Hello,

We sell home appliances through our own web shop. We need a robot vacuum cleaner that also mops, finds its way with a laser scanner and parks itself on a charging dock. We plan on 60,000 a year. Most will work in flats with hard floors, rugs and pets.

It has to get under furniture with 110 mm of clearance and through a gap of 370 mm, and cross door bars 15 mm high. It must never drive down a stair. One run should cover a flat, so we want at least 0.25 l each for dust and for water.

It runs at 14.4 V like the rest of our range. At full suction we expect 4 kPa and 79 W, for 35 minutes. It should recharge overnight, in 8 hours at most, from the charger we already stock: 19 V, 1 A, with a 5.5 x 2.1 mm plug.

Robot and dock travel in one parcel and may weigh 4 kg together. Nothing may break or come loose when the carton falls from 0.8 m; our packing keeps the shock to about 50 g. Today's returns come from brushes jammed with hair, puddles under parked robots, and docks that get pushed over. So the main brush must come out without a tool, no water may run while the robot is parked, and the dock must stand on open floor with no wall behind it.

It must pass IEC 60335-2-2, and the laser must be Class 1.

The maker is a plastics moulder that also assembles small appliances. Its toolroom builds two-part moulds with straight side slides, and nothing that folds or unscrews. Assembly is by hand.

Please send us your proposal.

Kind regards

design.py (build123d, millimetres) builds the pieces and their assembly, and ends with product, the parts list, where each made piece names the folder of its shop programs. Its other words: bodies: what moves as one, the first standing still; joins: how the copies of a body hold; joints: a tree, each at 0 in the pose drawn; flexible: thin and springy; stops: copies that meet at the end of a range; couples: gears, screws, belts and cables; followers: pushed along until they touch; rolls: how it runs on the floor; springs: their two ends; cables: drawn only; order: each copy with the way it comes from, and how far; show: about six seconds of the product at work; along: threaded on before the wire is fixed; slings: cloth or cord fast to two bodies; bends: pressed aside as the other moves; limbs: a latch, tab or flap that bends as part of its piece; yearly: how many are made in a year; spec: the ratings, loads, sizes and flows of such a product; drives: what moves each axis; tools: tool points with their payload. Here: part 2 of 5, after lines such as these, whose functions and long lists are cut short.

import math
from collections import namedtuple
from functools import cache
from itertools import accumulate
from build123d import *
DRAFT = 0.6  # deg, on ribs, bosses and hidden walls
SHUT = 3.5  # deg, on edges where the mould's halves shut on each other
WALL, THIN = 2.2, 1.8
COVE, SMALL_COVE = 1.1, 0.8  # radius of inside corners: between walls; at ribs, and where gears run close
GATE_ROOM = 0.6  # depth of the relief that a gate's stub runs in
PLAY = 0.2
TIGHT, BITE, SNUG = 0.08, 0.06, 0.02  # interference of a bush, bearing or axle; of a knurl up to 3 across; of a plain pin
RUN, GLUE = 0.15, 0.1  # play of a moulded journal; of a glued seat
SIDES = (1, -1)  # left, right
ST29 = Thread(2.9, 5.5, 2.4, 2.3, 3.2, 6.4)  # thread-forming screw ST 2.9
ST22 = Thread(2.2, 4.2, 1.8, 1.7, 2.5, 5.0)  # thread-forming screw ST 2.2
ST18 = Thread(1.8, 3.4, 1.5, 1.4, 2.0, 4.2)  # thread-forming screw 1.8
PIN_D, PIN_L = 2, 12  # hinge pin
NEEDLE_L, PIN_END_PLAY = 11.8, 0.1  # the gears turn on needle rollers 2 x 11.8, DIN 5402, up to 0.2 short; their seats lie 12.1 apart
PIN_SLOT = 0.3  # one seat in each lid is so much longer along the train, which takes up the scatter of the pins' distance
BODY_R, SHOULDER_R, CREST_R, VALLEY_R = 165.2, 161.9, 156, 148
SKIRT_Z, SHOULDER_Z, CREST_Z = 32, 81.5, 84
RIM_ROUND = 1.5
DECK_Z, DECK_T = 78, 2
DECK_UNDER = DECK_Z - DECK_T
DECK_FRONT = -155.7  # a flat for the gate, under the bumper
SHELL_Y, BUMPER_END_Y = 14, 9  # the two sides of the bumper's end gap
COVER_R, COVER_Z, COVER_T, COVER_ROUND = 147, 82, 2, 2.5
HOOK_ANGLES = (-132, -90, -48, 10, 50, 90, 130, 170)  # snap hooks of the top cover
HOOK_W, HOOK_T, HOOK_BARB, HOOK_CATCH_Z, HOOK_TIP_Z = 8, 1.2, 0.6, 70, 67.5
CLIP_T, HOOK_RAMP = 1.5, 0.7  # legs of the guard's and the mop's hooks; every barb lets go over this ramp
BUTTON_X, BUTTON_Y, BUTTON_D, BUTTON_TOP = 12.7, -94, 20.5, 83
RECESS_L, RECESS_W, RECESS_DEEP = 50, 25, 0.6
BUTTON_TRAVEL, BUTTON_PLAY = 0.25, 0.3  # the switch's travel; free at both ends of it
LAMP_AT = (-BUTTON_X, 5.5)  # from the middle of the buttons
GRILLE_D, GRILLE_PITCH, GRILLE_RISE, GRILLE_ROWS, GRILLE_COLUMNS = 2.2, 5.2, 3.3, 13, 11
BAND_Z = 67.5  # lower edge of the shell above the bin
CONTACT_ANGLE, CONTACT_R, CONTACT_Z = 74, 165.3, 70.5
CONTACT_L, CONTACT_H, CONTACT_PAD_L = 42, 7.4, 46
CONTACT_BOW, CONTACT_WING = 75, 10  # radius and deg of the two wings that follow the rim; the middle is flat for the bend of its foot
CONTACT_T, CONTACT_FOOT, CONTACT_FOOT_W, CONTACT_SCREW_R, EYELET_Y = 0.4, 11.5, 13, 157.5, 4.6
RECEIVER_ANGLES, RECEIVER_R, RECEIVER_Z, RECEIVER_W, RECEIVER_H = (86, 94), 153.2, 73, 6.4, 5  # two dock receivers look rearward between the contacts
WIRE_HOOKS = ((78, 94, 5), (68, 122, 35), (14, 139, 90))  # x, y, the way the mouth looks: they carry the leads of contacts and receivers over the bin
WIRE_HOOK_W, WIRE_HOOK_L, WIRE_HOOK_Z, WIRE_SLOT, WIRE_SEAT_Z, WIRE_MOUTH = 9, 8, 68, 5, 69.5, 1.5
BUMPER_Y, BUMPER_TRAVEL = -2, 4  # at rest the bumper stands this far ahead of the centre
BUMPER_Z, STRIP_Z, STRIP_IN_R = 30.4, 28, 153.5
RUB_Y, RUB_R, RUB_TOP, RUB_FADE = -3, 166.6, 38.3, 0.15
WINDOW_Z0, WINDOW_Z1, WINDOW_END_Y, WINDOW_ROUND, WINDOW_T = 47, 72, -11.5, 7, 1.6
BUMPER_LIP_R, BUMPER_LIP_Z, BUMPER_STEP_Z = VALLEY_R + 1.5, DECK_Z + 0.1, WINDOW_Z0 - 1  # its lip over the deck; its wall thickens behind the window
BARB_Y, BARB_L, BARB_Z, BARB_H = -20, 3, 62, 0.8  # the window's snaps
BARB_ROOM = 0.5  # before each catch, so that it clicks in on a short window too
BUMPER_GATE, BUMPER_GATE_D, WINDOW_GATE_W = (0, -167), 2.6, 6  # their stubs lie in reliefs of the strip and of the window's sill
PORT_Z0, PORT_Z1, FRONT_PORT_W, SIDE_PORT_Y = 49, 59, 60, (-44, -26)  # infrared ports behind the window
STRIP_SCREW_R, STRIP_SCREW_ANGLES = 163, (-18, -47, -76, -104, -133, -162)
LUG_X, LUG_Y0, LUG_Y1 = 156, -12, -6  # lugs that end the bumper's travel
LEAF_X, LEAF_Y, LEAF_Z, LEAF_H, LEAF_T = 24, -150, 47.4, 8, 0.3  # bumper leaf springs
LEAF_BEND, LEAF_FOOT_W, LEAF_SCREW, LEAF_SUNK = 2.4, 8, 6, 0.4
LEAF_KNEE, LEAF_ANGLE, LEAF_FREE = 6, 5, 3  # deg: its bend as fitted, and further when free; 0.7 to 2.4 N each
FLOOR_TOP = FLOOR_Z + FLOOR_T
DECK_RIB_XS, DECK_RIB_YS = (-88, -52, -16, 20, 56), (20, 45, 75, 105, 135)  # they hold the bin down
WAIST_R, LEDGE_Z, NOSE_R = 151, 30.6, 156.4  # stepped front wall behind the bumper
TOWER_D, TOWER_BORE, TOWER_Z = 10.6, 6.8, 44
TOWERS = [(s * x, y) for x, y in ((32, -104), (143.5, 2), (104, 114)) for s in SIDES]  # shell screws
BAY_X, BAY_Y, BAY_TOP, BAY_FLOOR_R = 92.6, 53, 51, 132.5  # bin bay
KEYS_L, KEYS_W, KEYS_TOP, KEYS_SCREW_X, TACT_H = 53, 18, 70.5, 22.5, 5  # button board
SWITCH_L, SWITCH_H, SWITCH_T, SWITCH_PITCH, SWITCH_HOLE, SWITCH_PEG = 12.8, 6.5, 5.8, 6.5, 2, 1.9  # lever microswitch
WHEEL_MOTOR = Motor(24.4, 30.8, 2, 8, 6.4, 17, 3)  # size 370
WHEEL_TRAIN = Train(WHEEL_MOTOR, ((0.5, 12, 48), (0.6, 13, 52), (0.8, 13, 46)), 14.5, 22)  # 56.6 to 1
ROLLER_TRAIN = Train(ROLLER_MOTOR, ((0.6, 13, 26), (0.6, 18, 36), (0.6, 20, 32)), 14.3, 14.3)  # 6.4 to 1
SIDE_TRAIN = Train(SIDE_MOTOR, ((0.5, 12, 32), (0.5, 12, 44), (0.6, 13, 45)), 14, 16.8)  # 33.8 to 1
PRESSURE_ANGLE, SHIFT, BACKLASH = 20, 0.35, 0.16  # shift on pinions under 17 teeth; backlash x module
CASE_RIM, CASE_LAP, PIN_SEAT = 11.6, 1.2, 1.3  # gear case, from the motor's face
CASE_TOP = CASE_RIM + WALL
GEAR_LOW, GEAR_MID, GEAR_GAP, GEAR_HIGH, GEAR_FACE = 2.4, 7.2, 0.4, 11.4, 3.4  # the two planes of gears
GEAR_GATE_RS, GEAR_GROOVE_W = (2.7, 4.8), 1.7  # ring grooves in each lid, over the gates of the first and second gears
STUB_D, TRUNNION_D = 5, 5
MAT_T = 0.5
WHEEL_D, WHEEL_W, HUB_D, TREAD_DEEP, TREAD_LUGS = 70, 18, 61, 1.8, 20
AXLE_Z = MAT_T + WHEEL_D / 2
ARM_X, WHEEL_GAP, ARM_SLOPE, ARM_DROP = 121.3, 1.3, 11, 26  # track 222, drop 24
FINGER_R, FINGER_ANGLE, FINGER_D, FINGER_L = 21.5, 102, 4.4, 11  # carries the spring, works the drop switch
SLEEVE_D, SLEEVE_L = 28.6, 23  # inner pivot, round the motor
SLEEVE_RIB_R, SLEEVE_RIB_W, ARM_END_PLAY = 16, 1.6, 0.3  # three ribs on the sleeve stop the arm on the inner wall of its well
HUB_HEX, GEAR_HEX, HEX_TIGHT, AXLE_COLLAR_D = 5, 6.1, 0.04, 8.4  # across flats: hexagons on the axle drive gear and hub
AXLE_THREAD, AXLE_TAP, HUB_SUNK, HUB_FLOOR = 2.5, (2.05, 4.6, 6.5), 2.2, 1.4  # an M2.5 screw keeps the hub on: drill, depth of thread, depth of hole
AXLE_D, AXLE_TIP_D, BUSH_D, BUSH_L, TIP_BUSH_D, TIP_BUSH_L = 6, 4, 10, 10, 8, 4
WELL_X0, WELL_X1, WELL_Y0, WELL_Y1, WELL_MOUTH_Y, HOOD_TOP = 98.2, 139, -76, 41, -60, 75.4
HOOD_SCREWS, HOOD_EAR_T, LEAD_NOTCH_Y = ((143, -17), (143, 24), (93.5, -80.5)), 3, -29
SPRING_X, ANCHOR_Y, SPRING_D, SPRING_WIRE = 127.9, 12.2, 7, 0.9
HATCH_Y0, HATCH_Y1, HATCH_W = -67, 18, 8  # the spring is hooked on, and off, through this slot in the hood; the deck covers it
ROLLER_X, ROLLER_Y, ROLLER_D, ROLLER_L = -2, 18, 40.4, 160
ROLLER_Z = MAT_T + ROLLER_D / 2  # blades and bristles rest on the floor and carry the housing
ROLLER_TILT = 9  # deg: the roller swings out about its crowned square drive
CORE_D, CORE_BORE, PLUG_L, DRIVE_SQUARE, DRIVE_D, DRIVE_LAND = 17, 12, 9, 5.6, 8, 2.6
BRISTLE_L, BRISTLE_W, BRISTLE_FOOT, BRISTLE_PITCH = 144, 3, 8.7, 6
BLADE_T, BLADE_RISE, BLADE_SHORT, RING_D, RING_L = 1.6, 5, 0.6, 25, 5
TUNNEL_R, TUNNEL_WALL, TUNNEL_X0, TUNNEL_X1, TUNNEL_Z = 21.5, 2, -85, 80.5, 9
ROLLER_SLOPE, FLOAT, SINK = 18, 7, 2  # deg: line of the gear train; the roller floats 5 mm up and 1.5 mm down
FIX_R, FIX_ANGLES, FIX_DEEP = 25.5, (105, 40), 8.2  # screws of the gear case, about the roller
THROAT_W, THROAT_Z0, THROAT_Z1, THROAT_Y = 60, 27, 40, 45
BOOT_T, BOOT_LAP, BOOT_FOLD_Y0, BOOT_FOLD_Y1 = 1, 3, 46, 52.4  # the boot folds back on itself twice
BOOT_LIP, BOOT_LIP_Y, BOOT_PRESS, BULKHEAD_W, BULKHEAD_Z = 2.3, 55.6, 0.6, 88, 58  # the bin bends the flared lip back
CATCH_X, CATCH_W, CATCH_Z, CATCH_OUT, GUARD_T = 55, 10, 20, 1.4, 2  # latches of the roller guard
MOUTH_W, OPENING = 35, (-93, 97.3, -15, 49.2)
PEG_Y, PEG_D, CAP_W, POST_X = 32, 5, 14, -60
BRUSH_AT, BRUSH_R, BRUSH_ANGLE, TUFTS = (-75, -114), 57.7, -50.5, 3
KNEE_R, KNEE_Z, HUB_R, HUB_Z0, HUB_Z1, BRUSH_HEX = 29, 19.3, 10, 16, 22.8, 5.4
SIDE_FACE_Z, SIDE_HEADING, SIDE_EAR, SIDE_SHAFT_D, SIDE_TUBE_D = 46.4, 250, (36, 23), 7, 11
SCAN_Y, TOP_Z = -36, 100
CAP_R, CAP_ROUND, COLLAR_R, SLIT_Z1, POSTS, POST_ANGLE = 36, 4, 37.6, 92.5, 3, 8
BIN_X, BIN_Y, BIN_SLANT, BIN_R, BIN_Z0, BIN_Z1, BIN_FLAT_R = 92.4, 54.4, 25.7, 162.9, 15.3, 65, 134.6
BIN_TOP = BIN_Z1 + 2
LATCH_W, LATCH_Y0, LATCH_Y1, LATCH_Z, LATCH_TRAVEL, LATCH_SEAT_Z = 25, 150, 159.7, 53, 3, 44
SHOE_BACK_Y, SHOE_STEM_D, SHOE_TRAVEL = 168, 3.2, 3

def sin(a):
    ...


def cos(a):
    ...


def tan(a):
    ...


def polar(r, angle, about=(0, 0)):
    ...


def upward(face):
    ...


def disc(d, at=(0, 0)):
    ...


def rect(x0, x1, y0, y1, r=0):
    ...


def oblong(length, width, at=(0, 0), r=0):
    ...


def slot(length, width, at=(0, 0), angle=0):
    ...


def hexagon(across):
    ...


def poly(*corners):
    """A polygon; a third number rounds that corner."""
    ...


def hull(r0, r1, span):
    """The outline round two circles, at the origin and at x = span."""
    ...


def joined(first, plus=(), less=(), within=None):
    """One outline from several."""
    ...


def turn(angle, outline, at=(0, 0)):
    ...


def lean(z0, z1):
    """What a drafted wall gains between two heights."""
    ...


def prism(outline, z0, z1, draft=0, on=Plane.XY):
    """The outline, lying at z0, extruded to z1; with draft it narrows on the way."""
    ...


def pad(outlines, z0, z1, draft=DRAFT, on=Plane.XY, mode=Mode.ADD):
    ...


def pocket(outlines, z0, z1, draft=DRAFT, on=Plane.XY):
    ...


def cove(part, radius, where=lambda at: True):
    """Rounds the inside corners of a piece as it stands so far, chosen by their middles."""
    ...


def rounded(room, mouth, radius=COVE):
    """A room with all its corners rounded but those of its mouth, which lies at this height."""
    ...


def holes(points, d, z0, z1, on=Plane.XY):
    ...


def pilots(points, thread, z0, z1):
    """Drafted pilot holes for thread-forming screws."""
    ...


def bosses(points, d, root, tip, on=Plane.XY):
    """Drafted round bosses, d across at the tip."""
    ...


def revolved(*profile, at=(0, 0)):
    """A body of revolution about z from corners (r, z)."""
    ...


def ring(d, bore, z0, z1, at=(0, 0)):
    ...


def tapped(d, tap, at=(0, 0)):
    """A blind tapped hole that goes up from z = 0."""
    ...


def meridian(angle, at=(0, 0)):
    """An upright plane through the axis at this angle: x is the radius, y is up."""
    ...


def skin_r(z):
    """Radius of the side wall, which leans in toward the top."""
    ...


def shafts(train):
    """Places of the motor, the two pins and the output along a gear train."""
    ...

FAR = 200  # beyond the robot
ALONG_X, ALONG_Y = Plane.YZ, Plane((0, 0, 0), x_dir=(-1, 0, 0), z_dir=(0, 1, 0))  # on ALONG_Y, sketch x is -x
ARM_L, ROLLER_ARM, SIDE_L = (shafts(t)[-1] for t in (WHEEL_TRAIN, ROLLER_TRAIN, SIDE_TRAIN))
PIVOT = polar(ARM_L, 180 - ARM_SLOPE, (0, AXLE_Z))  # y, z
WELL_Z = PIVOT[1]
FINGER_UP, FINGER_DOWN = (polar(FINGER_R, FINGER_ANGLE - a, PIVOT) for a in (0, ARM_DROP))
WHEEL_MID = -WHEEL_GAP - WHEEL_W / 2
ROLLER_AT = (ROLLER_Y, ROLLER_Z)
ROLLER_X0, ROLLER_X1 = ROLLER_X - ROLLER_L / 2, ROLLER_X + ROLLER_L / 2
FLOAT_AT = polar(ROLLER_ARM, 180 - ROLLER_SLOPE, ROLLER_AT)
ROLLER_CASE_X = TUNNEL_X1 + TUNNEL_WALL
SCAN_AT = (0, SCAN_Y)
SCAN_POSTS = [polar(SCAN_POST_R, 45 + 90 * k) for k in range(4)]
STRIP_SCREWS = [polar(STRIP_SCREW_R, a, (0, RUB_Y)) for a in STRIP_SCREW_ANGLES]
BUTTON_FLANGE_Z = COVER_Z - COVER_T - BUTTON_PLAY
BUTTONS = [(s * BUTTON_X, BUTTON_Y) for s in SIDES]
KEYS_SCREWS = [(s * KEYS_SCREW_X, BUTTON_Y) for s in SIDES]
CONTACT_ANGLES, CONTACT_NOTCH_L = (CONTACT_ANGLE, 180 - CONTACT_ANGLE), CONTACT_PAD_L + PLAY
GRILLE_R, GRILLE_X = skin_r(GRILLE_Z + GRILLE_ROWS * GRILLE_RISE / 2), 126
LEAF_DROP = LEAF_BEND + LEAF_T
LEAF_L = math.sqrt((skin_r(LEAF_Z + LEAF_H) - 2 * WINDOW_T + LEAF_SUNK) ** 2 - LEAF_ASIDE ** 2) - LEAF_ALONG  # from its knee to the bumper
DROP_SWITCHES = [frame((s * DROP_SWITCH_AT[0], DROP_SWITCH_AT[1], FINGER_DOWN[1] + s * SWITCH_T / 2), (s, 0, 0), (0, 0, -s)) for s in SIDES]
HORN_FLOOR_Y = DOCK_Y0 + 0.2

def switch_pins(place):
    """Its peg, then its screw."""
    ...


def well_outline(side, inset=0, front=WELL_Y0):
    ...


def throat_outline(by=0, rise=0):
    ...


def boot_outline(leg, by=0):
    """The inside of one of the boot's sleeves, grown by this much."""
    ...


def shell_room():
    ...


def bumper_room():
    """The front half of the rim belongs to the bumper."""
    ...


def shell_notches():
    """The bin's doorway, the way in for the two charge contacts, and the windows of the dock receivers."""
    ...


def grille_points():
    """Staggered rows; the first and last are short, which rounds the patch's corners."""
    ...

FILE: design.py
def float_stop_z():
    """Height of the brush housing's crown when it has floated right up."""
    return polar(ROLLER_ARM, FLOAT - ROLLER_SLOPE, FLOAT_AT)[1] + TUNNEL_R + TUNNEL_WALL


def wire_hook_block(x, y, angle):
    return prism(turn(angle, oblong(WIRE_HOOK_W, WIRE_HOOK_L), (x, y)), DECK_Z, WIRE_HOOK_Z, SHUT)


def wire_hook_rooms():
    """The slot of each wire hook and the mouth over its lip; both are open through the deck, under the top cover."""
    half, lip = WIRE_SLOT / 2, DECK_UNDER - WIRE_MOUTH
    seat = half - lean(DECK_Z, WIRE_SEAT_Z)
    room = poly((-half, DECK_Z), (-seat, WIRE_SEAT_Z, SMALL_COVE), (seat, WIRE_SEAT_Z, SMALL_COVE), (half - lean(DECK_Z, lip), lip), (WIRE_HOOK_W, lip), (WIRE_HOOK_W, DECK_Z))
    return [prism(room, -WIRE_HOOK_L, WIRE_HOOK_L, 0, meridian(a, (x, y))) & wire_hook_block(x, y, a) for x, y, a in WIRE_HOOKS]


@cache
def make_top_shell():
    under = DECK_UNDER + 0.5
    with BuildPart() as part:
        skin = revolved((0, SKIRT_Z), (BODY_R, SKIRT_Z), (SHOULDER_R, SHOULDER_Z, RIM_ROUND), (CREST_R, CREST_Z + 0.2, RIM_ROUND), (VALLEY_R, DECK_Z, RIM_ROUND), (0, DECK_Z))
        add(skin)
        contact_pad = joined(disc(2 * (CONTACT_R - 2 * CONTACT_T)), within=rect(CREST_R, FAR, -CONTACT_PAD_L / 2, CONTACT_PAD_L / 2))
        pad([turn(a, contact_pad) for a in CONTACT_ANGLES], CONTACT_Z, CONTACT_Z + CONTACT_H + 0.6, 1)
        add(shell_room(), mode=Mode.SUBTRACT)
        # walls that close the rim at the bumper's gaps; ahead of them only the deck goes on
        add([skin & prism(rect(s * (NOSE_R + 0.7), s * FAR, SHELL_Y - 2, SHELL_Y + 2.6), CREST_Z + 1, SKIRT_Z - 1, DRAFT) for s in SIDES])
        add([skin & prism(rect(s * (VALLEY_R - 1), s * (NOSE_R + 1.5), SHELL_Y - 2, SHELL_Y + 2.2), CREST_Z + 1, under) for s in SIDES])
        add(bumper_room(), mode=Mode.SUBTRACT)
        pocket(rect(-FAR, FAR, -FAR, SHELL_Y + 0.1), CREST_Z + 1, DECK_Z)
        pad(joined(disc(2 * CREST_R), within=rect(-FAR, FAR, DECK_FRONT, SHELL_Y + 1)), DECK_UNDER, DECK_Z, 0)
        pad([rect(s * (NOSE_R - 3.2), s * (NOSE_R - 1), -18, SHELL_Y + 1) for s in SIDES], under, WELL_Z)
        add(shell_notches(), mode=Mode.SUBTRACT)
        # bosses and ribs under the deck
        bosses([p for p in TOWERS if math.hypot(*p) < COVER_R], ST29.boss - 0.4, under, TOWER_Z)
        add([skin & prism(disc(ST29.boss + 0.1, p), CREST_Z + 1, TOWER_Z, DRAFT) for p in TOWERS if math.hypot(*p) > COVER_R])
        bosses(KEYS_SCREWS, ST22.boss, under, KEYS_TOP)
        bosses([polar(CONTACT_SCREW_R, a) for a in CONTACT_ANGLES], ST22.boss + 1, CREST_Z - 2.2, CONTACT_Z + CONTACT_T)
        add([skin & prism(disc(ST22.boss + 0.2, polar(RECEIVER_R, a)), CREST_Z, RECEIVER_Z, DRAFT) for a in RECEIVER_ANGLES])
        reach = [math.sqrt((COVER_R - 4) ** 2 - k ** 2) for k in (*DECK_RIB_XS, *DECK_RIB_YS)]
        pad([rect(x - 0.7, x + 0.7, DECK_RIB_YS[0], min(r, DECK_RIB_YS[-1])) for x, r in zip(DECK_RIB_XS, reach)], under, BIN_TOP + 0.3)
        pad([rect(max(-r, DECK_RIB_XS[0]), min(r, DECK_RIB_XS[-1]), y - 0.7, y + 0.7) for y, r in zip(DECK_RIB_YS, reach[len(DECK_RIB_XS):])], under, BIN_TOP + 0.8)
        pad([rect(s * 4 - 0.8, s * 4 + 0.8, LATCH_Y1 - 0.3, LATCH_Y1 + 1.6) for s in SIDES], SHOULDER_Z - 0.6, BAND_Z)  # the latch's tooth bears here
        pad(oblong(2, 14, (POST_X, ROLLER_Y)), under, float_stop_z())
        pad([turn(a, rect(COVER_R + 0.1, COVER_R + 1.9, -HOOK_W / 2 - 1, HOOK_W / 2 + 1)) for a in HOOK_ANGLES], under + 0.6, HOOK_CATCH_Z)
        add([wire_hook_block(*hook) for hook in WIRE_HOOKS])
        # openings
        add(wire_hook_rooms(), mode=Mode.SUBTRACT)
        pocket([turn(a, rect(COVER_R - HOOK_T - 1.2, COVER_R + 0.1, -HOOK_W / 2 - PLAY, HOOK_W / 2 + PLAY)) for a in HOOK_ANGLES], DECK_UNDER, DECK_Z, 0)
        holes([SCAN_AT], 2 * (COLLAR_R + 0.4), DECK_UNDER, DECK_Z)
        holes([(x, y + SCAN_Y) for x, y in SCAN_POSTS], ST22.clear, DECK_UNDER, DECK_Z)
        holes(BUTTONS, 5, DECK_UNDER, DECK_Z)
        holes([(LAMP_AT[0], BUTTON_Y + LAMP_AT[1])], 3, DECK_UNDER, DECK_Z)
        holes(TOWERS, ST29.pilot, TOWER_Z, TOWER_Z + 8.6)
        pocket([disc(3.2, p) for p in TOWERS if math.hypot(*p) < COVER_R], DECK_Z, TOWER_Z + 10.4)
        holes(KEYS_SCREWS, ST22.pilot, KEYS_TOP, KEYS_TOP + 6)
        holes([polar(CONTACT_SCREW_R, a) for a in CONTACT_ANGLES], ST22.pilot, CONTACT_Z, CONTACT_Z + 8)
        pilots([polar(RECEIVER_R, a) for a in RECEIVER_ANGLES], ST22, RECEIVER_Z, RECEIVER_Z + 6.5)
        for s in SIDES:  # the holes run along x, the way of the mould's slide, not square to the wall
            holes(grille_points(), GRILLE_D, s * GRILLE_X, s * BODY_R, ALONG_X)
    return part.part


def hook_profile(face, back, root, catch, barb, tip):
    """A snap hook as (across, z): its leg lies between face and back, its barb stands out of the face."""
    crest, land = (catch + math.copysign(k, tip - catch) for k in (HOOK_RAMP, HOOK_RAMP + 0.4))
    return poly((back, root), (face, root), (face + math.copysign(lean(root, catch), barb - face), catch), (barb, crest), (barb, land), (face - (face - back) / 8, tip), (back + math.copysign(lean(root, tip), face - back), tip))


def hook_taper(angle, z=HOOK_TIP_Z, inner=COVER_R - 2 * HOOK_T):
    """What lies between the two leaning sides of one of the cover's hooks."""
    return prism(turn(angle, rect(inner, COVER_R + 4, -HOOK_W / 2, HOOK_W / 2)), DECK_Z, z, SHUT)


def make_top_cover():
    under = COVER_Z - COVER_T
    with BuildPart() as part:
        add(revolved((0, under), (COVER_R - 2, under, 0.6), (COVER_R - HOOK_T, DECK_Z), (COVER_R, DECK_Z), (COVER_R, COVER_Z, COVER_ROUND), (0, COVER_Z)))
        # ribs that stand on the deck
        add(ring(2 * 121.2, 2 * 120, DECK_Z, under))
        add(ring(2 * 51.2, 2 * 50, DECK_Z, under, SCAN_AT) - prism(oblong(RECESS_L + 6, RECESS_W + 6, (0, BUTTON_Y)), 0, FAR))
        pad([turn(a, rect(40, 120.6, -0.6, 0.6)) for a in (15, 65, 115, 165)], DECK_Z, under, 0)
        hook = hook_profile(COVER_R, COVER_R - HOOK_T, DECK_Z, HOOK_CATCH_Z, COVER_R + HOOK_BARB, HOOK_TIP_Z)
        add([prism(hook, -HOOK_W, HOOK_W, 0, meridian(a)) & hook_taper(a) for a in HOOK_ANGLES])
        pocket(slot(RECESS_L, RECESS_W, (0, BUTTON_Y)), COVER_Z, COVER_Z - RECESS_DEEP, 20)
        holes(BUTTONS, BUTTON_D + 2 * PLAY, under, COVER_Z)
        holes([SCAN_AT], 2 * (COLLAR_R + 0.4), under, COVER_Z)
    return part.part


def make_button():
    r, foot, under = BUTTON_D / 2, DECK_Z + BUTTON_TRAVEL + BUTTON_PLAY, BUTTON_FLANGE_Z
    with BuildPart() as part:
        add(revolved((0, KEYS_TOP + TACT_H), (1.1, KEYS_TOP + TACT_H), (1.2, BUTTON_TOP - 2), (r - 1.5, BUTTON_TOP - 2), (r - 1.4, foot), (r + 1.2, foot), (r + 1.2, under), (r, under),
                     (r - 0.05, BUTTON_TOP, 0.9), (0, BUTTON_TOP)))
    return part.part


CONTACT_KNEE = CONTACT_FOOT_W / 2 + 0.5 + CONTACT_BOW * tan(CONTACT_WING / 2)


def make_charge_contact():
    """The middle of its outer face lies on x = 0, its foot on z = 0."""
    t, half, tip = CONTACT_T, CONTACT_FOOT_W / 2, polar(CONTACT_L / 2 - CONTACT_KNEE, 90 + CONTACT_WING, (0, CONTACT_KNEE))
    wing = [(0, CONTACT_KNEE, CONTACT_BOW), tip, polar(t, 180 + CONTACT_WING, tip), (-t, CONTACT_KNEE - t * tan(CONTACT_WING / 2), CONTACT_BOW - t)]
    with BuildPart() as part:
        pad(poly((-CONTACT_FOOT, 0), (0, 0, 2 * t), (0, CONTACT_H), (-t, CONTACT_H), (-t, t, t), (-CONTACT_FOOT, t)), -half, half, 0, Plane.XZ)
        pad(poly(*wing, *[(x, -y, *r) for x, y, *r in wing[::-1]]), 3 * t, CONTACT_H, 0)
        holes([(CONTACT_SCREW_R - CONTACT_R, 0)], ST22.clear, 0, t)
        holes([(CONTACT_SCREW_R - CONTACT_R, s * EYELET_Y) for s in SIDES], 1.5, 0, t)  # solder eyes
    return part.part


# ================================================================ bumper
def window_zone(by=0):
    return prism(rect(-FAR, WINDOW_END_Y + by, WINDOW_Z0 - by, WINDOW_Z1 + by, WINDOW_ROUND + by), -FAR, FAR, 0, ALONG_X)


def bumper_cone(inset, z0=0, z1=TOP_Z):
    """All that lies this far inside the bumper's face, and further."""
    return revolved((0, z0), (skin_r(z0) - inset, z0), (skin_r(z1) - inset, z1), (0, z1), at=(0, BUMPER_Y))


def rub_band(z0, z1, *profile):
    """The proud band, which two flats fade into the wall near the bumper's ends."""
    x = BODY_R - 0.6
    fade = poly((x - 2 * RUB_FADE, 2), (x + FAR * RUB_FADE, -FAR), (-x - FAR * RUB_FADE, -FAR), (-x + 2 * RUB_FADE, 2))
    return revolved(*profile, at=(0, RUB_Y)) & prism(fade, z0 - 1, z1 + 1)


def bumper_inside():
    """The bumper's inner face as (r, z), from the lip over the deck down to its foot."""
    back = 2 * WINDOW_T
    return [(BUMPER_LIP_R + THIN, BUMPER_LIP_Z), (CREST_R + 0.2, CREST_Z - 2.3), (skin_r(80.4) - back, 80.4), (skin_r(BUMPER_STEP_Z) - back, BUMPER_STEP_Z),
            (skin_r(BUMPER_STEP_Z - 1) - WALL, BUMPER_STEP_Z - 1), (skin_r(BUMPER_Z) - WALL, BUMPER_Z)]


def behind_bumper():
    return prism(rect(-FAR, FAR, BUMPER_END_Y - 0.3, FAR), CREST_Z + 1, BUMPER_Z - 1, DRAFT)


def bumper_ports():
    """Infrared ports, the relief for the window's gate and the slots for its barbs: front, then left, then right."""
    relief = prism(oblong(WINDOW_GATE_W + 2, 2 * GATE_ROOM, (0, WINDOW_Z0)), -NOSE_R, -FAR, 0, ALONG_Y) - bumper_cone(WINDOW_T)
    side = [rect(*SIDE_PORT_Y, PORT_Z0, PORT_Z1, 2), rect(BARB_Y - BARB_L - BARB_ROOM, BARB_Y + 1, BARB_Z - 0.4, WINDOW_Z1)]
    return [[prism(rect(-FRONT_PORT_W / 2, FRONT_PORT_W / 2, PORT_Z0, PORT_Z1, 2), -NOSE_R, -FAR, 0, ALONG_Y), relief], *[[prism(o, s * WAIST_R, s * FAR, 0, ALONG_X) for o in side] for s in SIDES]]

@cache
def make_bumper():
    with BuildPart() as part:
        add(revolved((skin_r(BUMPER_Z), BUMPER_Z), (SHOULDER_R, SHOULDER_Z, RIM_ROUND), (CREST_R, CREST_Z + 0.2, RIM_ROUND), (BUMPER_LIP_R, DECK_Z + 1.3), (BUMPER_LIP_R, BUMPER_LIP_Z),
                     *bumper_inside(), at=(0, BUMPER_Y)))
        add(rub_band(BUMPER_Z, RUB_TOP, (RUB_R - 2.6, BUMPER_Z), (RUB_R, BUMPER_Z), (RUB_R - 0.2, RUB_TOP - 0.8, 0.6), (RUB_R - 3, RUB_TOP + 0.4)))
        pad([disc(4.4, p) for p in STRIP_SCREWS], BUMPER_Z, RUB_TOP - 2, 0)
        pad([turn(a, rect(STRIP_SCREW_R - 2.5, STRIP_SCREW_R - 0.2, -2.3, 2.3), (0, RUB_Y)) for a in STRIP_SCREW_ANGLES], BUMPER_STEP_Z + 0.5, BUMPER_Z)
        add(behind_bumper(), mode=Mode.SUBTRACT)
        add(window_zone(0.1) - bumper_cone(WINDOW_T), mode=Mode.SUBTRACT)
        add([p for group in bumper_ports() for p in group], mode=Mode.SUBTRACT)
        holes(STRIP_SCREWS, ST22.pilot, BUMPER_Z, BUMPER_Z + 5.8)
    return part.part


def make_bumper_window():
    with BuildPart() as part:
        add(bumper_cone(0) - bumper_cone(WINDOW_T))
        barbs = bumper_cone(1, BARB_Z, WINDOW_Z1 + 1) - bumper_cone(WINDOW_T + BARB_H)
        add([barbs & prism(rect(s * WAIST_R, s * FAR, BARB_Y - BARB_L, BARB_Y), WINDOW_Z1 + 1, BARB_Z, DRAFT) for s in SIDES])
        add(window_zone(), mode=Mode.INTERSECT)
    return part.part


def make_bumper_strip():
    r = skin_r(BUMPER_Z)
    with BuildPart() as part:
        add(revolved((STRIP_IN_R, STRIP_Z), (r - 0.8, STRIP_Z), (r, STRIP_Z + 0.8), (r, BUMPER_Z), (STRIP_IN_R, BUMPER_Z), at=(0, BUMPER_Y)))
        add(rub_band(STRIP_Z, BUMPER_Z, (RUB_R - 4, STRIP_Z), (RUB_R - 0.8, STRIP_Z), (RUB_R, STRIP_Z + 0.8), (RUB_R, BUMPER_Z), (RUB_R - 4, BUMPER_Z)))
        pocket(rect(-FAR, FAR, BUMPER_END_Y, FAR), STRIP_Z, BUMPER_Z, 0)
        pocket(rect(-LUG_X - 0.4, LUG_X + 0.4, LUG_Y0 - BUMPER_TRAVEL, LUG_Y1), STRIP_Z, BUMPER_Z, 0)
        holes([BUMPER_GATE], BUMPER_GATE_D + 1, BUMPER_Z, BUMPER_Z - GATE_ROOM)
        holes(STRIP_SCREWS, ST22.head + 0.3, STRIP_Z, STRIP_Z + 1)
        holes(STRIP_SCREWS, ST22.clear, STRIP_Z, BUMPER_Z)
    return part.part


def make_bumper_spring():
    """A leaf along x with a foot; the origin is under the foot's screw."""
    t, half, y = LEAF_T, LEAF_FOOT_W / 2, -LEAF_SCREW
    with BuildPart() as part:
        pad(poly((half, 0), (half, t), (y + t, t, LEAF_BEND), (y + t, LEAF_DROP + 1), (y, LEAF_DROP + 1), (y, 0, LEAF_DROP)), -half, half, 0, ALONG_X)
        tip = polar(LEAF_L, -LEAF_ANGLE, (LEAF_KNEE, y))
        leaf = poly((-half, y), (LEAF_KNEE, y, LEAF_BEND), tip, polar(t, 90 - LEAF_ANGLE, tip), (LEAF_KNEE + t * tan(LEAF_ANGLE / 2), y + t, LEAF_DROP), (-half, y + t))
        pad(leaf, LEAF_DROP + 0.4, LEAF_DROP + LEAF_H, 0)
        holes([(0, 0)], ST22.clear, 0, t)
    return part.part


# ================================================================ gears and gear cases
def teeth(train, stage, wheel):
    """Involute outline of a stage's pinion (a tooth toward +x) or wheel (a gap toward -x)."""
    module, pinion, count = train.stages[stage]
    shift = (SHIFT if pinion < 17 else 0) * (-1 if wheel else 1)
    count = count if wheel else pinion
    pitch = module * count / 2
    base, tip, root = pitch * cos(PRESSURE_ANGLE), pitch + module * (1 + shift), pitch - module * (1.25 - shift)

    def involute(r):
        a = math.acos(min(base / r, 1))
        return math.tan(a) - a

    def half(r):
        return math.degrees((math.pi / 2 + 2 * shift * tan(PRESSURE_ANGLE) - BACKLASH / 2) / count + involute(pitch) - involute(r))

    low = base if base > root + 0.05 else root
    flank = (low, (2 * low + tip) / 3, tip)
    step = 360 / count
    with BuildSketch() as sketch:
        corners = []
        for k in range(count):
            a = k * step + (180 + step / 2 if wheel else 0)
            rising, falling = [polar(r, a - half(r)) for r in flank], [polar(r, a + half(r)) for r in flank[::-1]]
            corners += [Edge.make_three_point_arc(*rising), Edge.make_line(rising[-1], falling[0]), Edge.make_three_point_arc(*falling)]
            gap = [polar(r, b) for r, b in ((low, a + half(low)), (root, a + half(low)), (root, a + step - half(low)), (low, a + step - half(low)))]
            corners += [Edge.make_line(p, q) for p, q in zip(gap, gap[1:]) if math.dist(p, q) > 1e-6]
        make_face(corners)
    return upward(sketch.face())


def pinion(train):
    with BuildPart() as part:
        pad(teeth(train, 0, False), GEAR_MID - GEAR_FACE - 0.6, GEAR_MID + PLAY, 0)
        holes([(0, 0)], train.motor.shaft - BITE, 0, CASE_RIM)
    return part.part


def first_gear(train):
    with BuildPart() as part:
        pad(teeth(train, 0, True), GEAR_MID - GEAR_FACE, GEAR_MID, 0)
        pad(teeth(train, 1, False), GEAR_MID, GEAR_HIGH, 0)
        pad(disc(5), GEAR_LOW, GEAR_MID - GEAR_FACE, 0)
        holes([(0, 0)], PIN_D + RUN, 0, CASE_RIM)
    return part.part


def second_gear(train):
    with BuildPart() as part:
        pad(teeth(train, 1, True), GEAR_MID + GEAR_GAP, GEAR_HIGH - PLAY, 0)
        pad(teeth(train, 2, False), GEAR_LOW, GEAR_MID + GEAR_GAP, 0)
        pad(disc(5), GEAR_HIGH - PLAY, GEAR_HIGH, 0)
        holes([(0, 0)], PIN_D + RUN, 0, CASE_RIM)
    return part.part


def output_wheel(train, hub):
    """The last wheel of a train: rim, web and hub."""
    module, _, count = train.stages[2]
    pad(teeth(train, 2, True), GEAR_LOW, GEAR_MID, 0)
    rim = module * (count - 8)
    add([ring(rim, hub, GEAR_LOW, GEAR_LOW + 1.2), ring(rim, hub, GEAR_MID - 1.2, GEAR_MID)], mode=Mode.SUBTRACT)


def make_wheel_pinion():
    return pinion(WHEEL_TRAIN)


def make_wheel_first_gear():
    return first_gear(WHEEL_TRAIN)


def make_wheel_second_gear():
    return second_gear(WHEEL_TRAIN)


def make_wheel_output_gear():
    with BuildPart() as part:
        output_wheel(WHEEL_TRAIN, GEAR_HEX + 5.4)
        pocket(hexagon(GEAR_HEX - HEX_TIGHT), 0, CASE_RIM, 0)
    return part.part


def make_roller_pinion():
    return pinion(ROLLER_TRAIN)


def make_roller_first_gear():
    return first_gear(ROLLER_TRAIN)


def make_roller_second_gear():
    return second_gear(ROLLER_TRAIN)


def make_roller_output_gear():
    shoulder = ROLLER_X1 + 0.7 - ROLLER_CASE_X
    with BuildPart() as part:
        output_wheel(ROLLER_TRAIN, DRIVE_D + 1)
        pad(disc(DRIVE_D - RUN), GEAR_LOW, GEAR_LOW - DRIVE_LAND, 0)
        pad(disc(DRIVE_D - RUN), GEAR_LOW - DRIVE_LAND, shoulder, 1.5)
        square = turn(ROLLER_SLOPE, oblong(DRIVE_SQUARE, DRIVE_SQUARE))
        pad(square, shoulder, shoulder - 2, 0)
        pad(square, shoulder - 2, shoulder - 6, ROLLER_TILT + 1)
        pad(disc(DRIVE_D - 1), GEAR_MID, GEAR_HIGH)
        pad(disc(STUB_D - RUN), GEAR_HIGH, CASE_RIM + PIN_SEAT - PLAY, 0)
        pocket(disc(2.8), CASE_TOP, shoulder - 4)
    return part.part


def make_side_pinion():
    return pinion(SIDE_TRAIN)


def make_side_first_gear():
    return first_gear(SIDE_TRAIN)


def make_side_second_gear():
    return second_gear(SIDE_TRAIN)


def make_side_output_gear():
    shoulder, end = SIDE_FACE_Z - HUB_Z1, SIDE_FACE_Z - HUB_Z0 - THIN
    with BuildPart() as part:
        output_wheel(SIDE_TRAIN, SIDE_SHAFT_D + 2)
        pad(disc(STUB_D - RUN), GEAR_LOW, WALL - PIN_SEAT + PLAY, 0)
        pad(disc(SIDE_SHAFT_D + 1.4), GEAR_MID, GEAR_HIGH)
        pad(disc(SIDE_SHAFT_D - RUN), GEAR_HIGH, shoulder)
        pad(turn(SIDE_HEADING - BRUSH_ANGLE, hexagon(BRUSH_HEX)), shoulder, end)
        pocket(disc(2.8), 0, end - 8)
        holes([(0, 0)], ST22.pilot, end, end - 6.4)
    return part.part


def case_outline(train, inset=0):
    return hull(train.nose - inset, train.tail - inset, shafts(train)[-1])


def lid_screws(train):
    """Two screws amidships; the wheel's longer case has a third at its tail."""
    span = shafts(train)[-1]
    at = 18 if train is SIDE_TRAIN else span / 2
    out = train.nose + (train.tail - train.nose) * at / span + 1.6
    return [(at, out), (at, -out)] + [(span + train.tail + 1.5, 0)] * (train is WHEEL_TRAIN)


def motor_screws(motor):
    return [(0, s * motor.pitch / 2) for s in SIDES]


def gear_pins(train):
    return [(x, 0) for x in shafts(train)[1:3]]


def case_body(train):
    """What all three gear cases share. The motor's face is z = 0, the train runs along +x."""
    pad([case_outline(train), *[disc(ST22.boss, p) for p in lid_screws(train)]], 0, CASE_RIM)
    add(rounded(prism(case_outline(train, WALL), CASE_RIM, WALL, DRAFT), CASE_RIM, SMALL_COVE), mode=Mode.SUBTRACT)
    pocket(case_outline(train, WALL / 2), CASE_RIM, CASE_RIM - CASE_LAP, 0)
    holes([(0, 0)], train.motor.boss + 0.1, 0, WALL)
    holes(motor_screws(train.motor), train.motor.screw + 0.3, 0, WALL)
    holes(gear_pins(train), PIN_D - SNUG, WALL, WALL - PIN_SEAT)
    pilots(lid_screws(train), ST22, CASE_RIM, CASE_RIM - 9)


def lid_body(train, ears=()):
    pad(joined(case_outline(train, 0.1), [*[disc(ST22.boss + 1.2, p) for p in lid_screws(train)], *ears]), CASE_RIM, CASE_TOP, 0)
    pad(joined(case_outline(train, WALL / 2 + 0.1), less=[case_outline(train, WALL)]), CASE_RIM, CASE_RIM - CASE_LAP + 0.1, 0)
    first, second = gear_pins(train)
    pocket([slot(PIN_D + PIN_SLOT, PIN_D - SNUG, first), disc(PIN_D - SNUG, second)], CASE_RIM, CASE_RIM + PIN_SEAT + PIN_END_PLAY, 0)
    add([ring(2 * r + GEAR_GROOVE_W, 2 * r - GEAR_GROOVE_W, CASE_RIM, CASE_RIM + GATE_ROOM, at) for r, at in zip(GEAR_GATE_RS, (first, second))], mode=Mode.SUBTRACT)
    holes(lid_screws(train), ST22.clear, CASE_RIM, CASE_TOP)
    holes(lid_screws(train), ST22.head + 0.3, CASE_TOP, CASE_TOP - 1)


def trunnion(collar_end, end):
    pad(disc(TRUNNION_D + 3), CASE_TOP, collar_end, 0)
    pad(disc(TRUNNION_D), collar_end, end, 0)
    holes([(0, 0)], 2, end, CASE_TOP - 0.6)


# ================================================================ wheel modules
def wheel_arm(side):
    angle = side * (FINGER_ANGLE + ARM_SLOPE)
    finger, axle = polar(FINGER_R, angle), (ARM_L, 0)
    with BuildPart() as part:
        pad(turn(angle, hull(7, 3.6, FINGER_R - 8), polar(8, angle)), 0, 2.6, 0)
        case_body(WHEEL_TRAIN)
        pad(disc(FINGER_D, finger), 0, -FINGER_L)
        pad(disc(FINGER_D, finger), 2.6, CASE_TOP + 1.3)  # so near the hood that the spring can't slip off
        add(revolved((WHEEL_MOTOR.d / 2 + 0.1, 0), (SLEEVE_D / 2 + 0.2, 0), (SLEEVE_D / 2, -SLEEVE_L), (WHEEL_MOTOR.d / 2 + 0.3, -SLEEVE_L)))
        ribs = [turn(a, rect(SLEEVE_D / 2 - 1, SLEEVE_RIB_R + 0.2, -SLEEVE_RIB_W / 2 - 0.2, SLEEVE_RIB_W / 2 + 0.2)) for a in (0, 120, 240)]
        pad(ribs, 0, WELL_X0 + THIN + ARM_END_PLAY - ARM_X)
        pad(disc(BUSH_D + 4.4, axle), 0, WALL - BUSH_L)
        cove(part, SMALL_COVE, lambda at: abs(at.Z) < 0.01 and not WHEEL_MOTOR.d / 2 + 1 < math.hypot(at.X, at.Y) < ARM_L / 2)  # round the motor's seat and the bush's boss
        holes([axle], BUSH_D - TIGHT, WALL, WALL - BUSH_L)
    return part.part


def make_left_wheel_arm():
    return wheel_arm(1)


def make_right_wheel_arm():
    return wheel_arm(-1)


def make_wheel_arm_lid():
    foot = CASE_RIM + 1 - TIP_BUSH_L
    with BuildPart() as part:
        lid_body(WHEEL_TRAIN)
        pad(disc(TIP_BUSH_D + 3.6, (ARM_L, 0)), CASE_RIM, foot, 0)
        holes([(ARM_L, 0)], TIP_BUSH_D - TIGHT, foot, foot + TIP_BUSH_L)
        trunnion(WELL_X1 - THIN - ARM_END_PLAY - ARM_X, WELL_X1 + 2 * ARM_END_PLAY - ARM_X)
    return part.part


AXLE_STEPS = (WHEEL_MID - WHEEL_W / 2 + HUB_SUNK + HUB_FLOOR, WALL - BUSH_L - PLAY, GEAR_LOW, GEAR_MID, GEAR_MID + 1.1, CASE_RIM + 0.6)  # ends of hub seat, journal, gear seat, collar and tip


def axle_profile(hub, gear):
    """With the two seats round, at these radii."""
    a, b, c, d, e, f = AXLE_STEPS
    journal, collar, tip = AXLE_D / 2 - 0.025, AXLE_COLLAR_D / 2, AXLE_TIP_D / 2 - 0.025
    return [(0, a), (hub - 0.4, a), (hub, a + 0.4), (hub, b), (journal, b), (journal, c), (gear, c), (gear, d), (collar, d), (collar, e), (tip, e), (tip, f - 0.3), (tip - 0.3, f), (0, f)]


def make_wheel_axle():
    """The gear is shut in between the collar and the bush, the hub between the journal and its screw."""
    a, b, c, d, *_ = AXLE_STEPS
    with BuildPart() as part:
        add(revolved(*axle_profile(HUB_HEX / 2 / cos(30), GEAR_HEX / 2 / cos(30))))
        for across, z0, z1 in ((HUB_HEX, a, b), (GEAR_HEX, c, d)):
            pocket(joined(disc(AXLE_COLLAR_D), less=[hexagon(across)]), z0, z1, 0)
        add(Pos(0, 0, a) * tapped(AXLE_THREAD, AXLE_TAP), mode=Mode.SUBTRACT)
    return part.part


@cache
def make_wheel_hub():
    """A dish about z, open toward the arm; its middle plane is z = 0."""
    r, h, boss = HUB_D / 2, WHEEL_W / 2, AXLE_STEPS[1] - WHEEL_MID
    with BuildPart() as part:
        add(revolved((0, -h), (r - 0.15, -h), (r, 0), (r - 0.15, h), (r - THIN, h), (r - 2, WALL - h, COVE), (HUB_HEX / 2 + 2.7, WALL - h, COVE), (HUB_HEX / 2 + 2.5, boss), (0, boss)))
        pad([turn(60 * k, rect(HUB_HEX / 2 + 2, r - 1.2, -0.7, 0.7)) for k in range(6)], WALL - h - 0.5, boss - 2)
        pad([turn(30 * k, rect(r - 1, r + 1.2, -4, 4)) for k in range(12)], -1.2, 1.2, 0)  # keys for the tyre
        pocket(hexagon(HUB_HEX - HEX_TIGHT), boss, AXLE_STEPS[0] - WHEEL_MID, 0)
        holes([(0, 0)], AXLE_THREAD + 0.3, -h, boss)
        holes([(0, 0)], 2 * AXLE_THREAD + 0.6, -h, HUB_SUNK - h)
    return part.part


def make_tyre():
    r, h, step = WHEEL_D / 2, WHEEL_W / 2, 360 / TREAD_LUGS
    with BuildPart() as part:
        add(revolved((HUB_D / 2 - 1, -h), (r - 0.2, -h, 1.2), (r, 0), (r - 0.2, h, 1.2), (HUB_D / 2 - 1, h)))
        for s in SIDES:  # two staggered rows of tread
            pocket([turn(step * (k + (s > 0) / 2), rect(r - TREAD_DEEP, r + 1, -2.1, 2.1)) for k in range(TREAD_LUGS)], s * h, 0, 1)
        add(make_wheel_hub(), mode=Mode.SUBTRACT)
        holes([(0, 0)], HUB_D - 1, -h, h)
    return part.part


def hood_body(inset=0):
    """The hood over the left wheel, solid."""
    with BuildPart() as body:
        pad(well_outline(1, inset), WELL_Z, HOOD_TOP - inset)
        fillet(body.faces().sort_by(Axis.Z)[-1].edges(), 3.2 - inset)
    return body.part


def hatch(mouth=HOOD_TOP):
    """The slot over the spring, from its mouth to the spring's axis."""
    return prism(rect(SPRING_X - HATCH_W / 2, SPRING_X + HATCH_W / 2, HATCH_Y0, HATCH_Y1), mouth, FINGER_UP[1], DRAFT)


def anchor_block():
    """The two cheeks that carry the spring's anchor, before the hatch parts them."""
    return prism(oblong(HATCH_W + 2 * WALL, FINGER_D + 5, (SPRING_X, ANCHOR_Y)), HOOD_TOP - THIN + 0.5, FINGER_UP[1] - 3, SHUT)


def lead_notch():
    """The way out for the leads of the drop switch."""
    return prism(rect(WELL_X0 - 1, WELL_X0 + 4, LEAD_NOTCH_Y - 3, LEAD_NOTCH_Y + 3), HOOD_TOP + 1, FINGER_DOWN[1] - 2, SHUT)


@cache
def make_left_wheel_hood():
    roof, y, z = HOOD_TOP - THIN + 0.5, *FINGER_DOWN
    pins = switch_pins(DROP_SWITCHES[0])
    with BuildPart() as part:
        add(hood_body())
        ears = [joined(disc(7.6, (x, y)), [rect(WELL_X1 - 1, x, y - 3.8, y + 3.8)]) if x > WELL_X1 else turn(45, slot(17, 7.6, (4.7, 0)), (x, y)) for x, y in HOOD_SCREWS]
        pad(ears, WELL_Z, WELL_Z + HOOD_EAR_T, 0)
        add(hood_body(THIN), mode=Mode.SUBTRACT)
        holes(HOOD_SCREWS, ST29.clear, WELL_Z, WELL_Z + HOOD_EAR_T)
        # caps of the arm's pivots, and the tongue that shuts the brush housing's slot
        holes([PIVOT], SLEEVE_D + PLAY, WELL_X0 - 1, WELL_X0 + 3, ALONG_X)
        holes([PIVOT], TRUNNION_D + PLAY, WELL_X1 - 3, WELL_X1 + 1, ALONG_X)
        pad(rect(WELL_X0, WELL_X0 + THIN, FLOAT_AT[0] - TRUNNION_D / 2, FLOAT_AT[0] + TRUNNION_D / 2), WELL_Z, FLOAT_AT[1] + TRUNNION_D / 2 + 0.1)
        # stops of the arm, the spring's anchor and the seat of the drop switch
        pad(rect(ARM_X + 10.8, WELL_X1 - 1, -1, 1), roof, AXLE_Z + WHEEL_TRAIN.tail + 0.15)
        pad(rect(ARM_X - 4, ARM_X - 0.8, y + FINGER_D / 2 - 0.05, y + FINGER_D / 2 + 10), roof, z - 2)
        anchor, foot = (ANCHOR_Y, FINGER_UP[1]), FINGER_UP[1] - 3
        add(anchor_block())
        add([hatch(), hatch(foot)], mode=Mode.SUBTRACT)
        pad(disc(FINGER_D, anchor), SPRING_X - HATCH_W / 2 - 0.5, SPRING_X + HATCH_W / 2 + 0.5, 0, ALONG_X)
        bosses(pins, 4.2, roof, z + SWITCH_T / 2)
        pad(disc(SWITCH_PEG, pins[0]), z + SWITCH_T / 2, z, 0)
        pilots(pins[1:], ST18, z + SWITCH_T / 2, HOOD_TOP)
        add(lead_notch(), mode=Mode.SUBTRACT)
    return part.part


def make_right_wheel_hood():
    with BuildPart() as part:
        add(mirror(make_left_wheel_hood(), Plane.YZ, mode=Mode.PRIVATE))
    return part.part


def coil(d, wire, length):
    with BuildPart() as part:
        add(ring(d, d - 2 * wire, 0, length))
    return part.part


SPRING_START_Y, SPRING_END_Y = FINGER_UP[0] - FINGER_D / 2, ANCHOR_Y + FINGER_D / 2  # its hooks bear on the far sides of finger and anchor
WHEEL_SPRING = (SPRING_D, SPRING_WIRE, SPRING_END_Y - SPRING_START_Y)
LATCH_SPRING = (5.6, 0.5, BIN_Z1 - THIN - LATCH_SEAT_Z)
SHOE_SPRING = (5, 0.3, HORN_FLOOR_Y - SHOE_BACK_Y)


def make_wheel_spring():
    return coil(*WHEEL_SPRING)


# ================================================================ roller module
def arch(r, foot=TUNNEL_Z):
    """Section of the roller's tunnel, as (y, z)."""
    out = r + lean(foot, ROLLER_Z) * 2
    return joined(poly((ROLLER_Y - out, foot), (ROLLER_Y + out, foot), (ROLLER_Y + r, ROLLER_Z), (ROLLER_Y - r, ROLLER_Z)),
                  [joined(disc(2 * r, ROLLER_AT), within=rect(-FAR, FAR, ROLLER_Z, FAR))])


def tunnel_room(by=0):
    return prism(arch(TUNNEL_R + by, TUNNEL_Z - 1), -FAR, FAR, 0, ALONG_X) & prism(rect(TUNNEL_X0 - by - 0.15, TUNNEL_X1 + by + 0.15, -FAR, FAR), TUNNEL_Z - 1, FAR / 3, DRAFT)


def cap_outline(by):
    return joined(poly(*[(ROLLER_Y + s * (CAP_W / 2 + by + d), z) for s, d, z in ((-1, 0.2, TUNNEL_Z - by), (1, 0.2, TUNNEL_Z - by), (1, 0, ROLLER_Z), (-1, 0, ROLLER_Z))]),
                  [disc(CAP_W + 2 * by, ROLLER_AT)])


def throat_bore():
    return prism(throat_outline(), THROAT_Y + 1, ROLLER_Y, DRAFT, ALONG_Y)


FIX_POINTS = [polar(FIX_R, a, ROLLER_AT) for a in FIX_ANGLES]
SPRUE_PAD_Z = FIX_POINTS[0][1] + ST22.boss / 2 + 0.4
SKIRT_OUT = TUNNEL_R + TUNNEL_WALL + 0.2


@cache
def make_brush_housing():
    right, r = TUNNEL_X0 - TUNNEL_WALL, TUNNEL_R + TUNNEL_WALL
    peg = (PEG_Y, FLOOR_TOP + PEG_D / 2 + (PEG_Y - FLOAT_AT[0]) * sin(SINK))  # it hangs on this when the floor falls away
    with BuildPart() as part:
        pad(arch(r), right, ROLLER_CASE_X, 0, ALONG_X)
        # the right cheek reaches forward to the pivot
        y, z = FLOAT_AT
        cheek = joined(poly((y - 6.2, FLOOR_TOP + 3), (ROLLER_Y - 10, FLOOR_TOP + 3), (ROLLER_Y - 10, z + 6), (y, z + 6), (y - 6, z)), [disc(12, FLOAT_AT)])
        add(prism(cheek, right, right + 4, 0, ALONG_X) & prism(rect(-FAR, right + 2.6, -FAR, FAR), FLOOR_TOP, FAR / 3, DRAFT))
        pad(disc(TRUNNION_D + 3.4, FLOAT_AT), right, -WELL_X0 + 0.5, DRAFT, ALONG_X)
        pad(disc(TRUNNION_D, FLOAT_AT), -WELL_X0 + 0.5, -WELL_X0 - 2, 0, ALONG_X)
        pad(disc(PEG_D + 0.15, peg), right, OPENING[0] - 3.5, DRAFT, ALONG_X)
        for y, z in FIX_POINTS:
            foot = joined(disc(ST22.boss + 0.6, (y, z)), [poly((y - 2.8, z), (y + 2.8, z), (y + 3, ROLLER_Z), (y - 3, ROLLER_Z))])
            add(prism(foot, ROLLER_CASE_X - 11, ROLLER_CASE_X, 0, ALONG_X) & prism(rect(ROLLER_CASE_X - 10.4, FAR, -FAR, FAR), ROLLER_Z, FAR / 3, DRAFT))
        pad(throat_outline(2), ROLLER_Y, THROAT_Y, DRAFT, ALONG_Y)
        pad(disc(3.6, (0, ROLLER_Y)), ROLLER_Z + TUNNEL_R, SPRUE_PAD_Z)
        pad([oblong(CATCH_W + 2, 2 * (SKIRT_OUT + CATCH_OUT), (s * CATCH_X, ROLLER_Y)) for s in SIDES], TUNNEL_Z, CATCH_Z)
        add([rounded(tunnel_room(), TUNNEL_Z - 1, SMALL_COVE), throat_bore()], mode=Mode.SUBTRACT)
        pocket(cap_outline(0.1), right - 0.1, TUNNEL_X0 + 1, 0, ALONG_X)
        holes([ROLLER_AT], DRIVE_D + 8.2, TUNNEL_X1 - 0.5, ROLLER_CASE_X, ALONG_X)
        pocket([disc(ST22.pilot + 0.06, p) for p in FIX_POINTS], ROLLER_CASE_X, ROLLER_CASE_X - FIX_DEEP, DRAFT, ALONG_X)
        pocket([disc(2.2, FLOAT_AT)], -WELL_X0 - 2, right, DRAFT, ALONG_X)
        pocket([disc(2, peg)], OPENING[0] - 3.5, right, DRAFT, ALONG_X)
    return part.part


CASE_EARS = [polar(FIX_R, a + ROLLER_SLOPE, (ROLLER_ARM, 0)) for a in FIX_ANGLES]


def make_roller_gear_case():
    out = (ROLLER_ARM, 0)
    with BuildPart() as part:
        pad([turn(a + ROLLER_SLOPE, hull(7, 3.4, FIX_R - 8), polar(8, a + ROLLER_SLOPE, out)) for a in FIX_ANGLES], 0, WALL, 0)
        case_body(ROLLER_TRAIN)
        pad(disc(DRIVE_D + 8, out), 0, WALL - 5, 0)
        holes([out], DRIVE_D + 4 - TIGHT, WALL, WALL - 4)
        holes([out], DRIVE_D + 1.6, WALL - 4, WALL - 5)  # a lip keeps the bush in
        holes(CASE_EARS, ST22.clear, 0, WALL)
    return part.part


def make_roller_gear_lid():
    with BuildPart() as part:
        lid_body(ROLLER_TRAIN)
        holes([(ROLLER_ARM, 0)], STUB_D, CASE_RIM, CASE_RIM + PIN_SEAT)
        trunnion(WELL_X0 - 0.5 - ROLLER_CASE_X, WELL_X0 + 2 - ROLLER_CASE_X)
    return part.part


@cache
def make_roller_core():
    """A tube along x with two grooves for the bristles."""
    end = ROLLER_L / 2
    with BuildPart() as part:
        pad(disc(CORE_D), -end, end, 0, ALONG_X)
        for s in SIDES:
            pad(oblong(BRISTLE_L + 3, BRISTLE_W + 3), s * (CORE_BORE / 2 + 0.5), s * (BRISTLE_FOOT + 2.8))
            pocket(oblong(BRISTLE_L + PLAY, BRISTLE_W + GLUE), s * BRISTLE_FOOT, s * ROLLER_D, 0)
        pocket(disc(CORE_BORE - 0.6), end, 0, DRAFT, ALONG_X)
        pocket(disc(CORE_BORE - 0.6), -end, 0, DRAFT, ALONG_X)
        pocket(hexagon(CORE_BORE - TIGHT), end, end - PLUG_L, DRAFT, ALONG_X)
        holes([(0, 0)], CORE_BORE - TIGHT, -end, 6 - end, ALONG_X)
    return part.part


def blade_line(side):
    """The middle of a blade's V, as (x, z); it ends just short of the rings' faces."""
    end = ROLLER_L / 2 - BLADE_SHORT
    return [(-end, side * BLADE_RISE), (0, -side * BLADE_RISE), (end, side * BLADE_RISE)]


def chevron(side):
    line = blade_line(side)
    return poly(*[(x, z - BLADE_T / 2) for x, z in line], *[(x, z + BLADE_T / 2) for x, z in line[::-1]])


def make_roller_blades():
    """Two chevron blades and two end rings, moulded over the core."""
    end, foot = ROLLER_L / 2, BLADE_RISE + BLADE_T
    with BuildPart() as part:
        for s in SIDES:
            pad(chevron(s), 0, -s * ROLLER_D, 0, Plane.XZ)
        pad(disc(ROLLER_D), -end, end, 0, ALONG_X, Mode.INTERSECT)
        pad(rect(-CORE_D / 2 - 1.2, CORE_D / 2 + 1.2, -foot, foot), -end + 1, end - 1, 0, ALONG_X)
        for s in SIDES:
            pad(disc(RING_D), s * end, s * (end - RING_L), 0, ALONG_X)
        holes([(0, 0)], CORE_D, -end, end, ALONG_X)
    return part.part


def make_roller_drive_plug():
    with BuildPart() as part:
        pad(hexagon(CORE_BORE), PLUG_L, 0)
        pocket(oblong(DRIVE_SQUARE + RUN, DRIVE_SQUARE + RUN), PLUG_L, 0)
    return part.part


def make_roller_end_cap():
    """Its outlines are (y, z) of the housing; z runs along the roller."""
    right = TUNNEL_X0 - TUNNEL_WALL
    with BuildPart() as part:
        pad(joined(disc(CAP_W + 7, ROLLER_AT), [cap_outline(0)]), TUNNEL_X0 + 0.5, ROLLER_X0 - PLAY, 0)
        pad(cap_outline(0), TUNNEL_X0 + 0.5, right, 0)
        pad(disc(DRIVE_D - RUN, ROLLER_AT), ROLLER_X0 - PLAY, ROLLER_X0 + 6.5, 0)
        pocket(disc(CAP_W - 4, ROLLER_AT), right, TUNNEL_X0 + 0.5, 0)
        pocket(disc(DRIVE_D - 4, ROLLER_AT), TUNNEL_X0, ROLLER_X0 + 4.7)
    return part.part


LIP_Y, LIP_T, LIP_Z0 = ROLLER_Y + MOUTH_W / 2 + 1.2, 1, MAT_T  # rubber lip behind the mouth


HOOK_FACE = SKIRT_OUT + CATCH_OUT + 0.1
HOOK_WINDOW = HOOK_FACE - 1.6  # inner edge of the window under a hook


def catch_taper(x, side, back=HOOK_FACE + 2 * CLIP_T, top=CATCH_Z + 4):
    """A hook of the guard and the core that reaches its barb share their leaning sides."""
    return prism(rect(x - CATCH_W / 2, x + CATCH_W / 2, ROLLER_Y + side * HOOK_WINDOW, ROLLER_Y + side * back), TUNNEL_Z, top, SHUT)


def guard_windows():
    return [rect(x - CATCH_W / 2, x + CATCH_W / 2, ROLLER_Y + s * HOOK_WINDOW, ROLLER_Y + s * HOOK_FACE) for x in (-CATCH_X, CATCH_X) for s in SIDES]


def make_roller_guard():
    z0, face = TUNNEL_Z - GUARD_T, HOOK_FACE
    with BuildPart() as part:
        pad(rect(TUNNEL_X0 - 4, ROLLER_CASE_X - 0.4, ROLLER_Y - face - 2.6, ROLLER_Y + face + 2.6, 3), z0, TUNNEL_Z, 0)
        pad(rect(TUNNEL_X0 + 3, TUNNEL_X1 - 1, LIP_Y + LIP_T, LIP_Y + LIP_T + 1.6), z0, z0 - 3, 0)
        pad([rect(x - 0.8, x + 0.8, ROLLER_Y + s * (TUNNEL_R - 1.4), ROLLER_Y + s * (TUNNEL_R + 0.05)) for x in (TUNNEL_X0 + 1.1, TUNNEL_X1 - 0.9) for s in SIDES], TUNNEL_Z, TUNNEL_Z + 2, 0)
        pocket(oblong(ROLLER_L + 1.6, MOUTH_W, (ROLLER_X, ROLLER_Y), 1), z0, TUNNEL_Z, 0)
        for s in SIDES:
            hook = hook_profile(ROLLER_Y + s * face, ROLLER_Y + s * (face + CLIP_T), TUNNEL_Z, CATCH_Z, ROLLER_Y + s * (face - 0.7), CATCH_Z + 3)
            for x in (-CATCH_X, CATCH_X):
                add(prism(hook, x - CATCH_W, x + CATCH_W, 0, ALONG_X) & catch_taper(x, s))
        pocket(guard_windows(), z0, TUNNEL_Z, 0)
    return part.part


def make_guard_lip():
    with BuildPart() as part:
        pad(oblong(ROLLER_L - 4, TUNNEL_Z - GUARD_T - LIP_Z0, r=0.6), 0, LIP_T, 0)
    return part.part

def make_throat_boot():
    """Three thin sleeves, one round the other, roll on their folds as the housing floats. Its outlines are (x, z) of the robot; z runs rearward."""
    t, front, rear = BOOT_T, BOOT_FOLD_Y0, BOOT_FOLD_Y1
    with BuildPart() as part:
        # the outer sleeve snaps into the bulkhead, between its bead and its lip
        pad(boot_outline(2, t), front, BOOT_LIP_Y - BOOT_LIP, 0)
        pad(boot_outline(2, t + 0.8), BAY_Y - THIN - 0.4, BAY_Y - THIN - 1.6, 30)
        pad(boot_outline(2, t + BOOT_LIP), BOOT_LIP_Y, BOOT_LIP_Y - BOOT_LIP, 45)
        pocket(boot_outline(2), BOOT_LIP_Y, front + t, 0)
        pocket(boot_outline(2, BOOT_LIP - 0.4), BOOT_LIP_Y, BOOT_LIP_Y - BOOT_LIP + 0.4, 45)
        split(bisect_by=Plane((0, BIN_Z1, BIN_Y + BOOT_PRESS), z_dir=(0, sin(DRAFT), cos(DRAFT))), keep=Keep.BOTTOM)  # parallel to the bin's wall
        # the middle sleeve, and the inner one that is bonded on the throat
        pad(boot_outline(1, t), front, rear, 0)
        pocket(boot_outline(1), front, rear - t, 0)
        pad(boot_outline(0, t), THROAT_Y - BOOT_LAP, rear, 0)
        pocket(boot_outline(0), THROAT_Y - BOOT_LAP, rear, 0)
    return part.part


# ================================================================ side brush and caster
def make_side_gear_case():
    with BuildPart() as part:
        case_body(SIDE_TRAIN)
        pad(disc(STUB_D + 2 * THIN, (SIDE_L, 0)), 0, -GATE_ROOM, 30)
        holes([(SIDE_L, 0)], STUB_D, WALL, WALL - PIN_SEAT - GATE_ROOM)  # deeper than the journal, for the stub of its gate
    return part.part
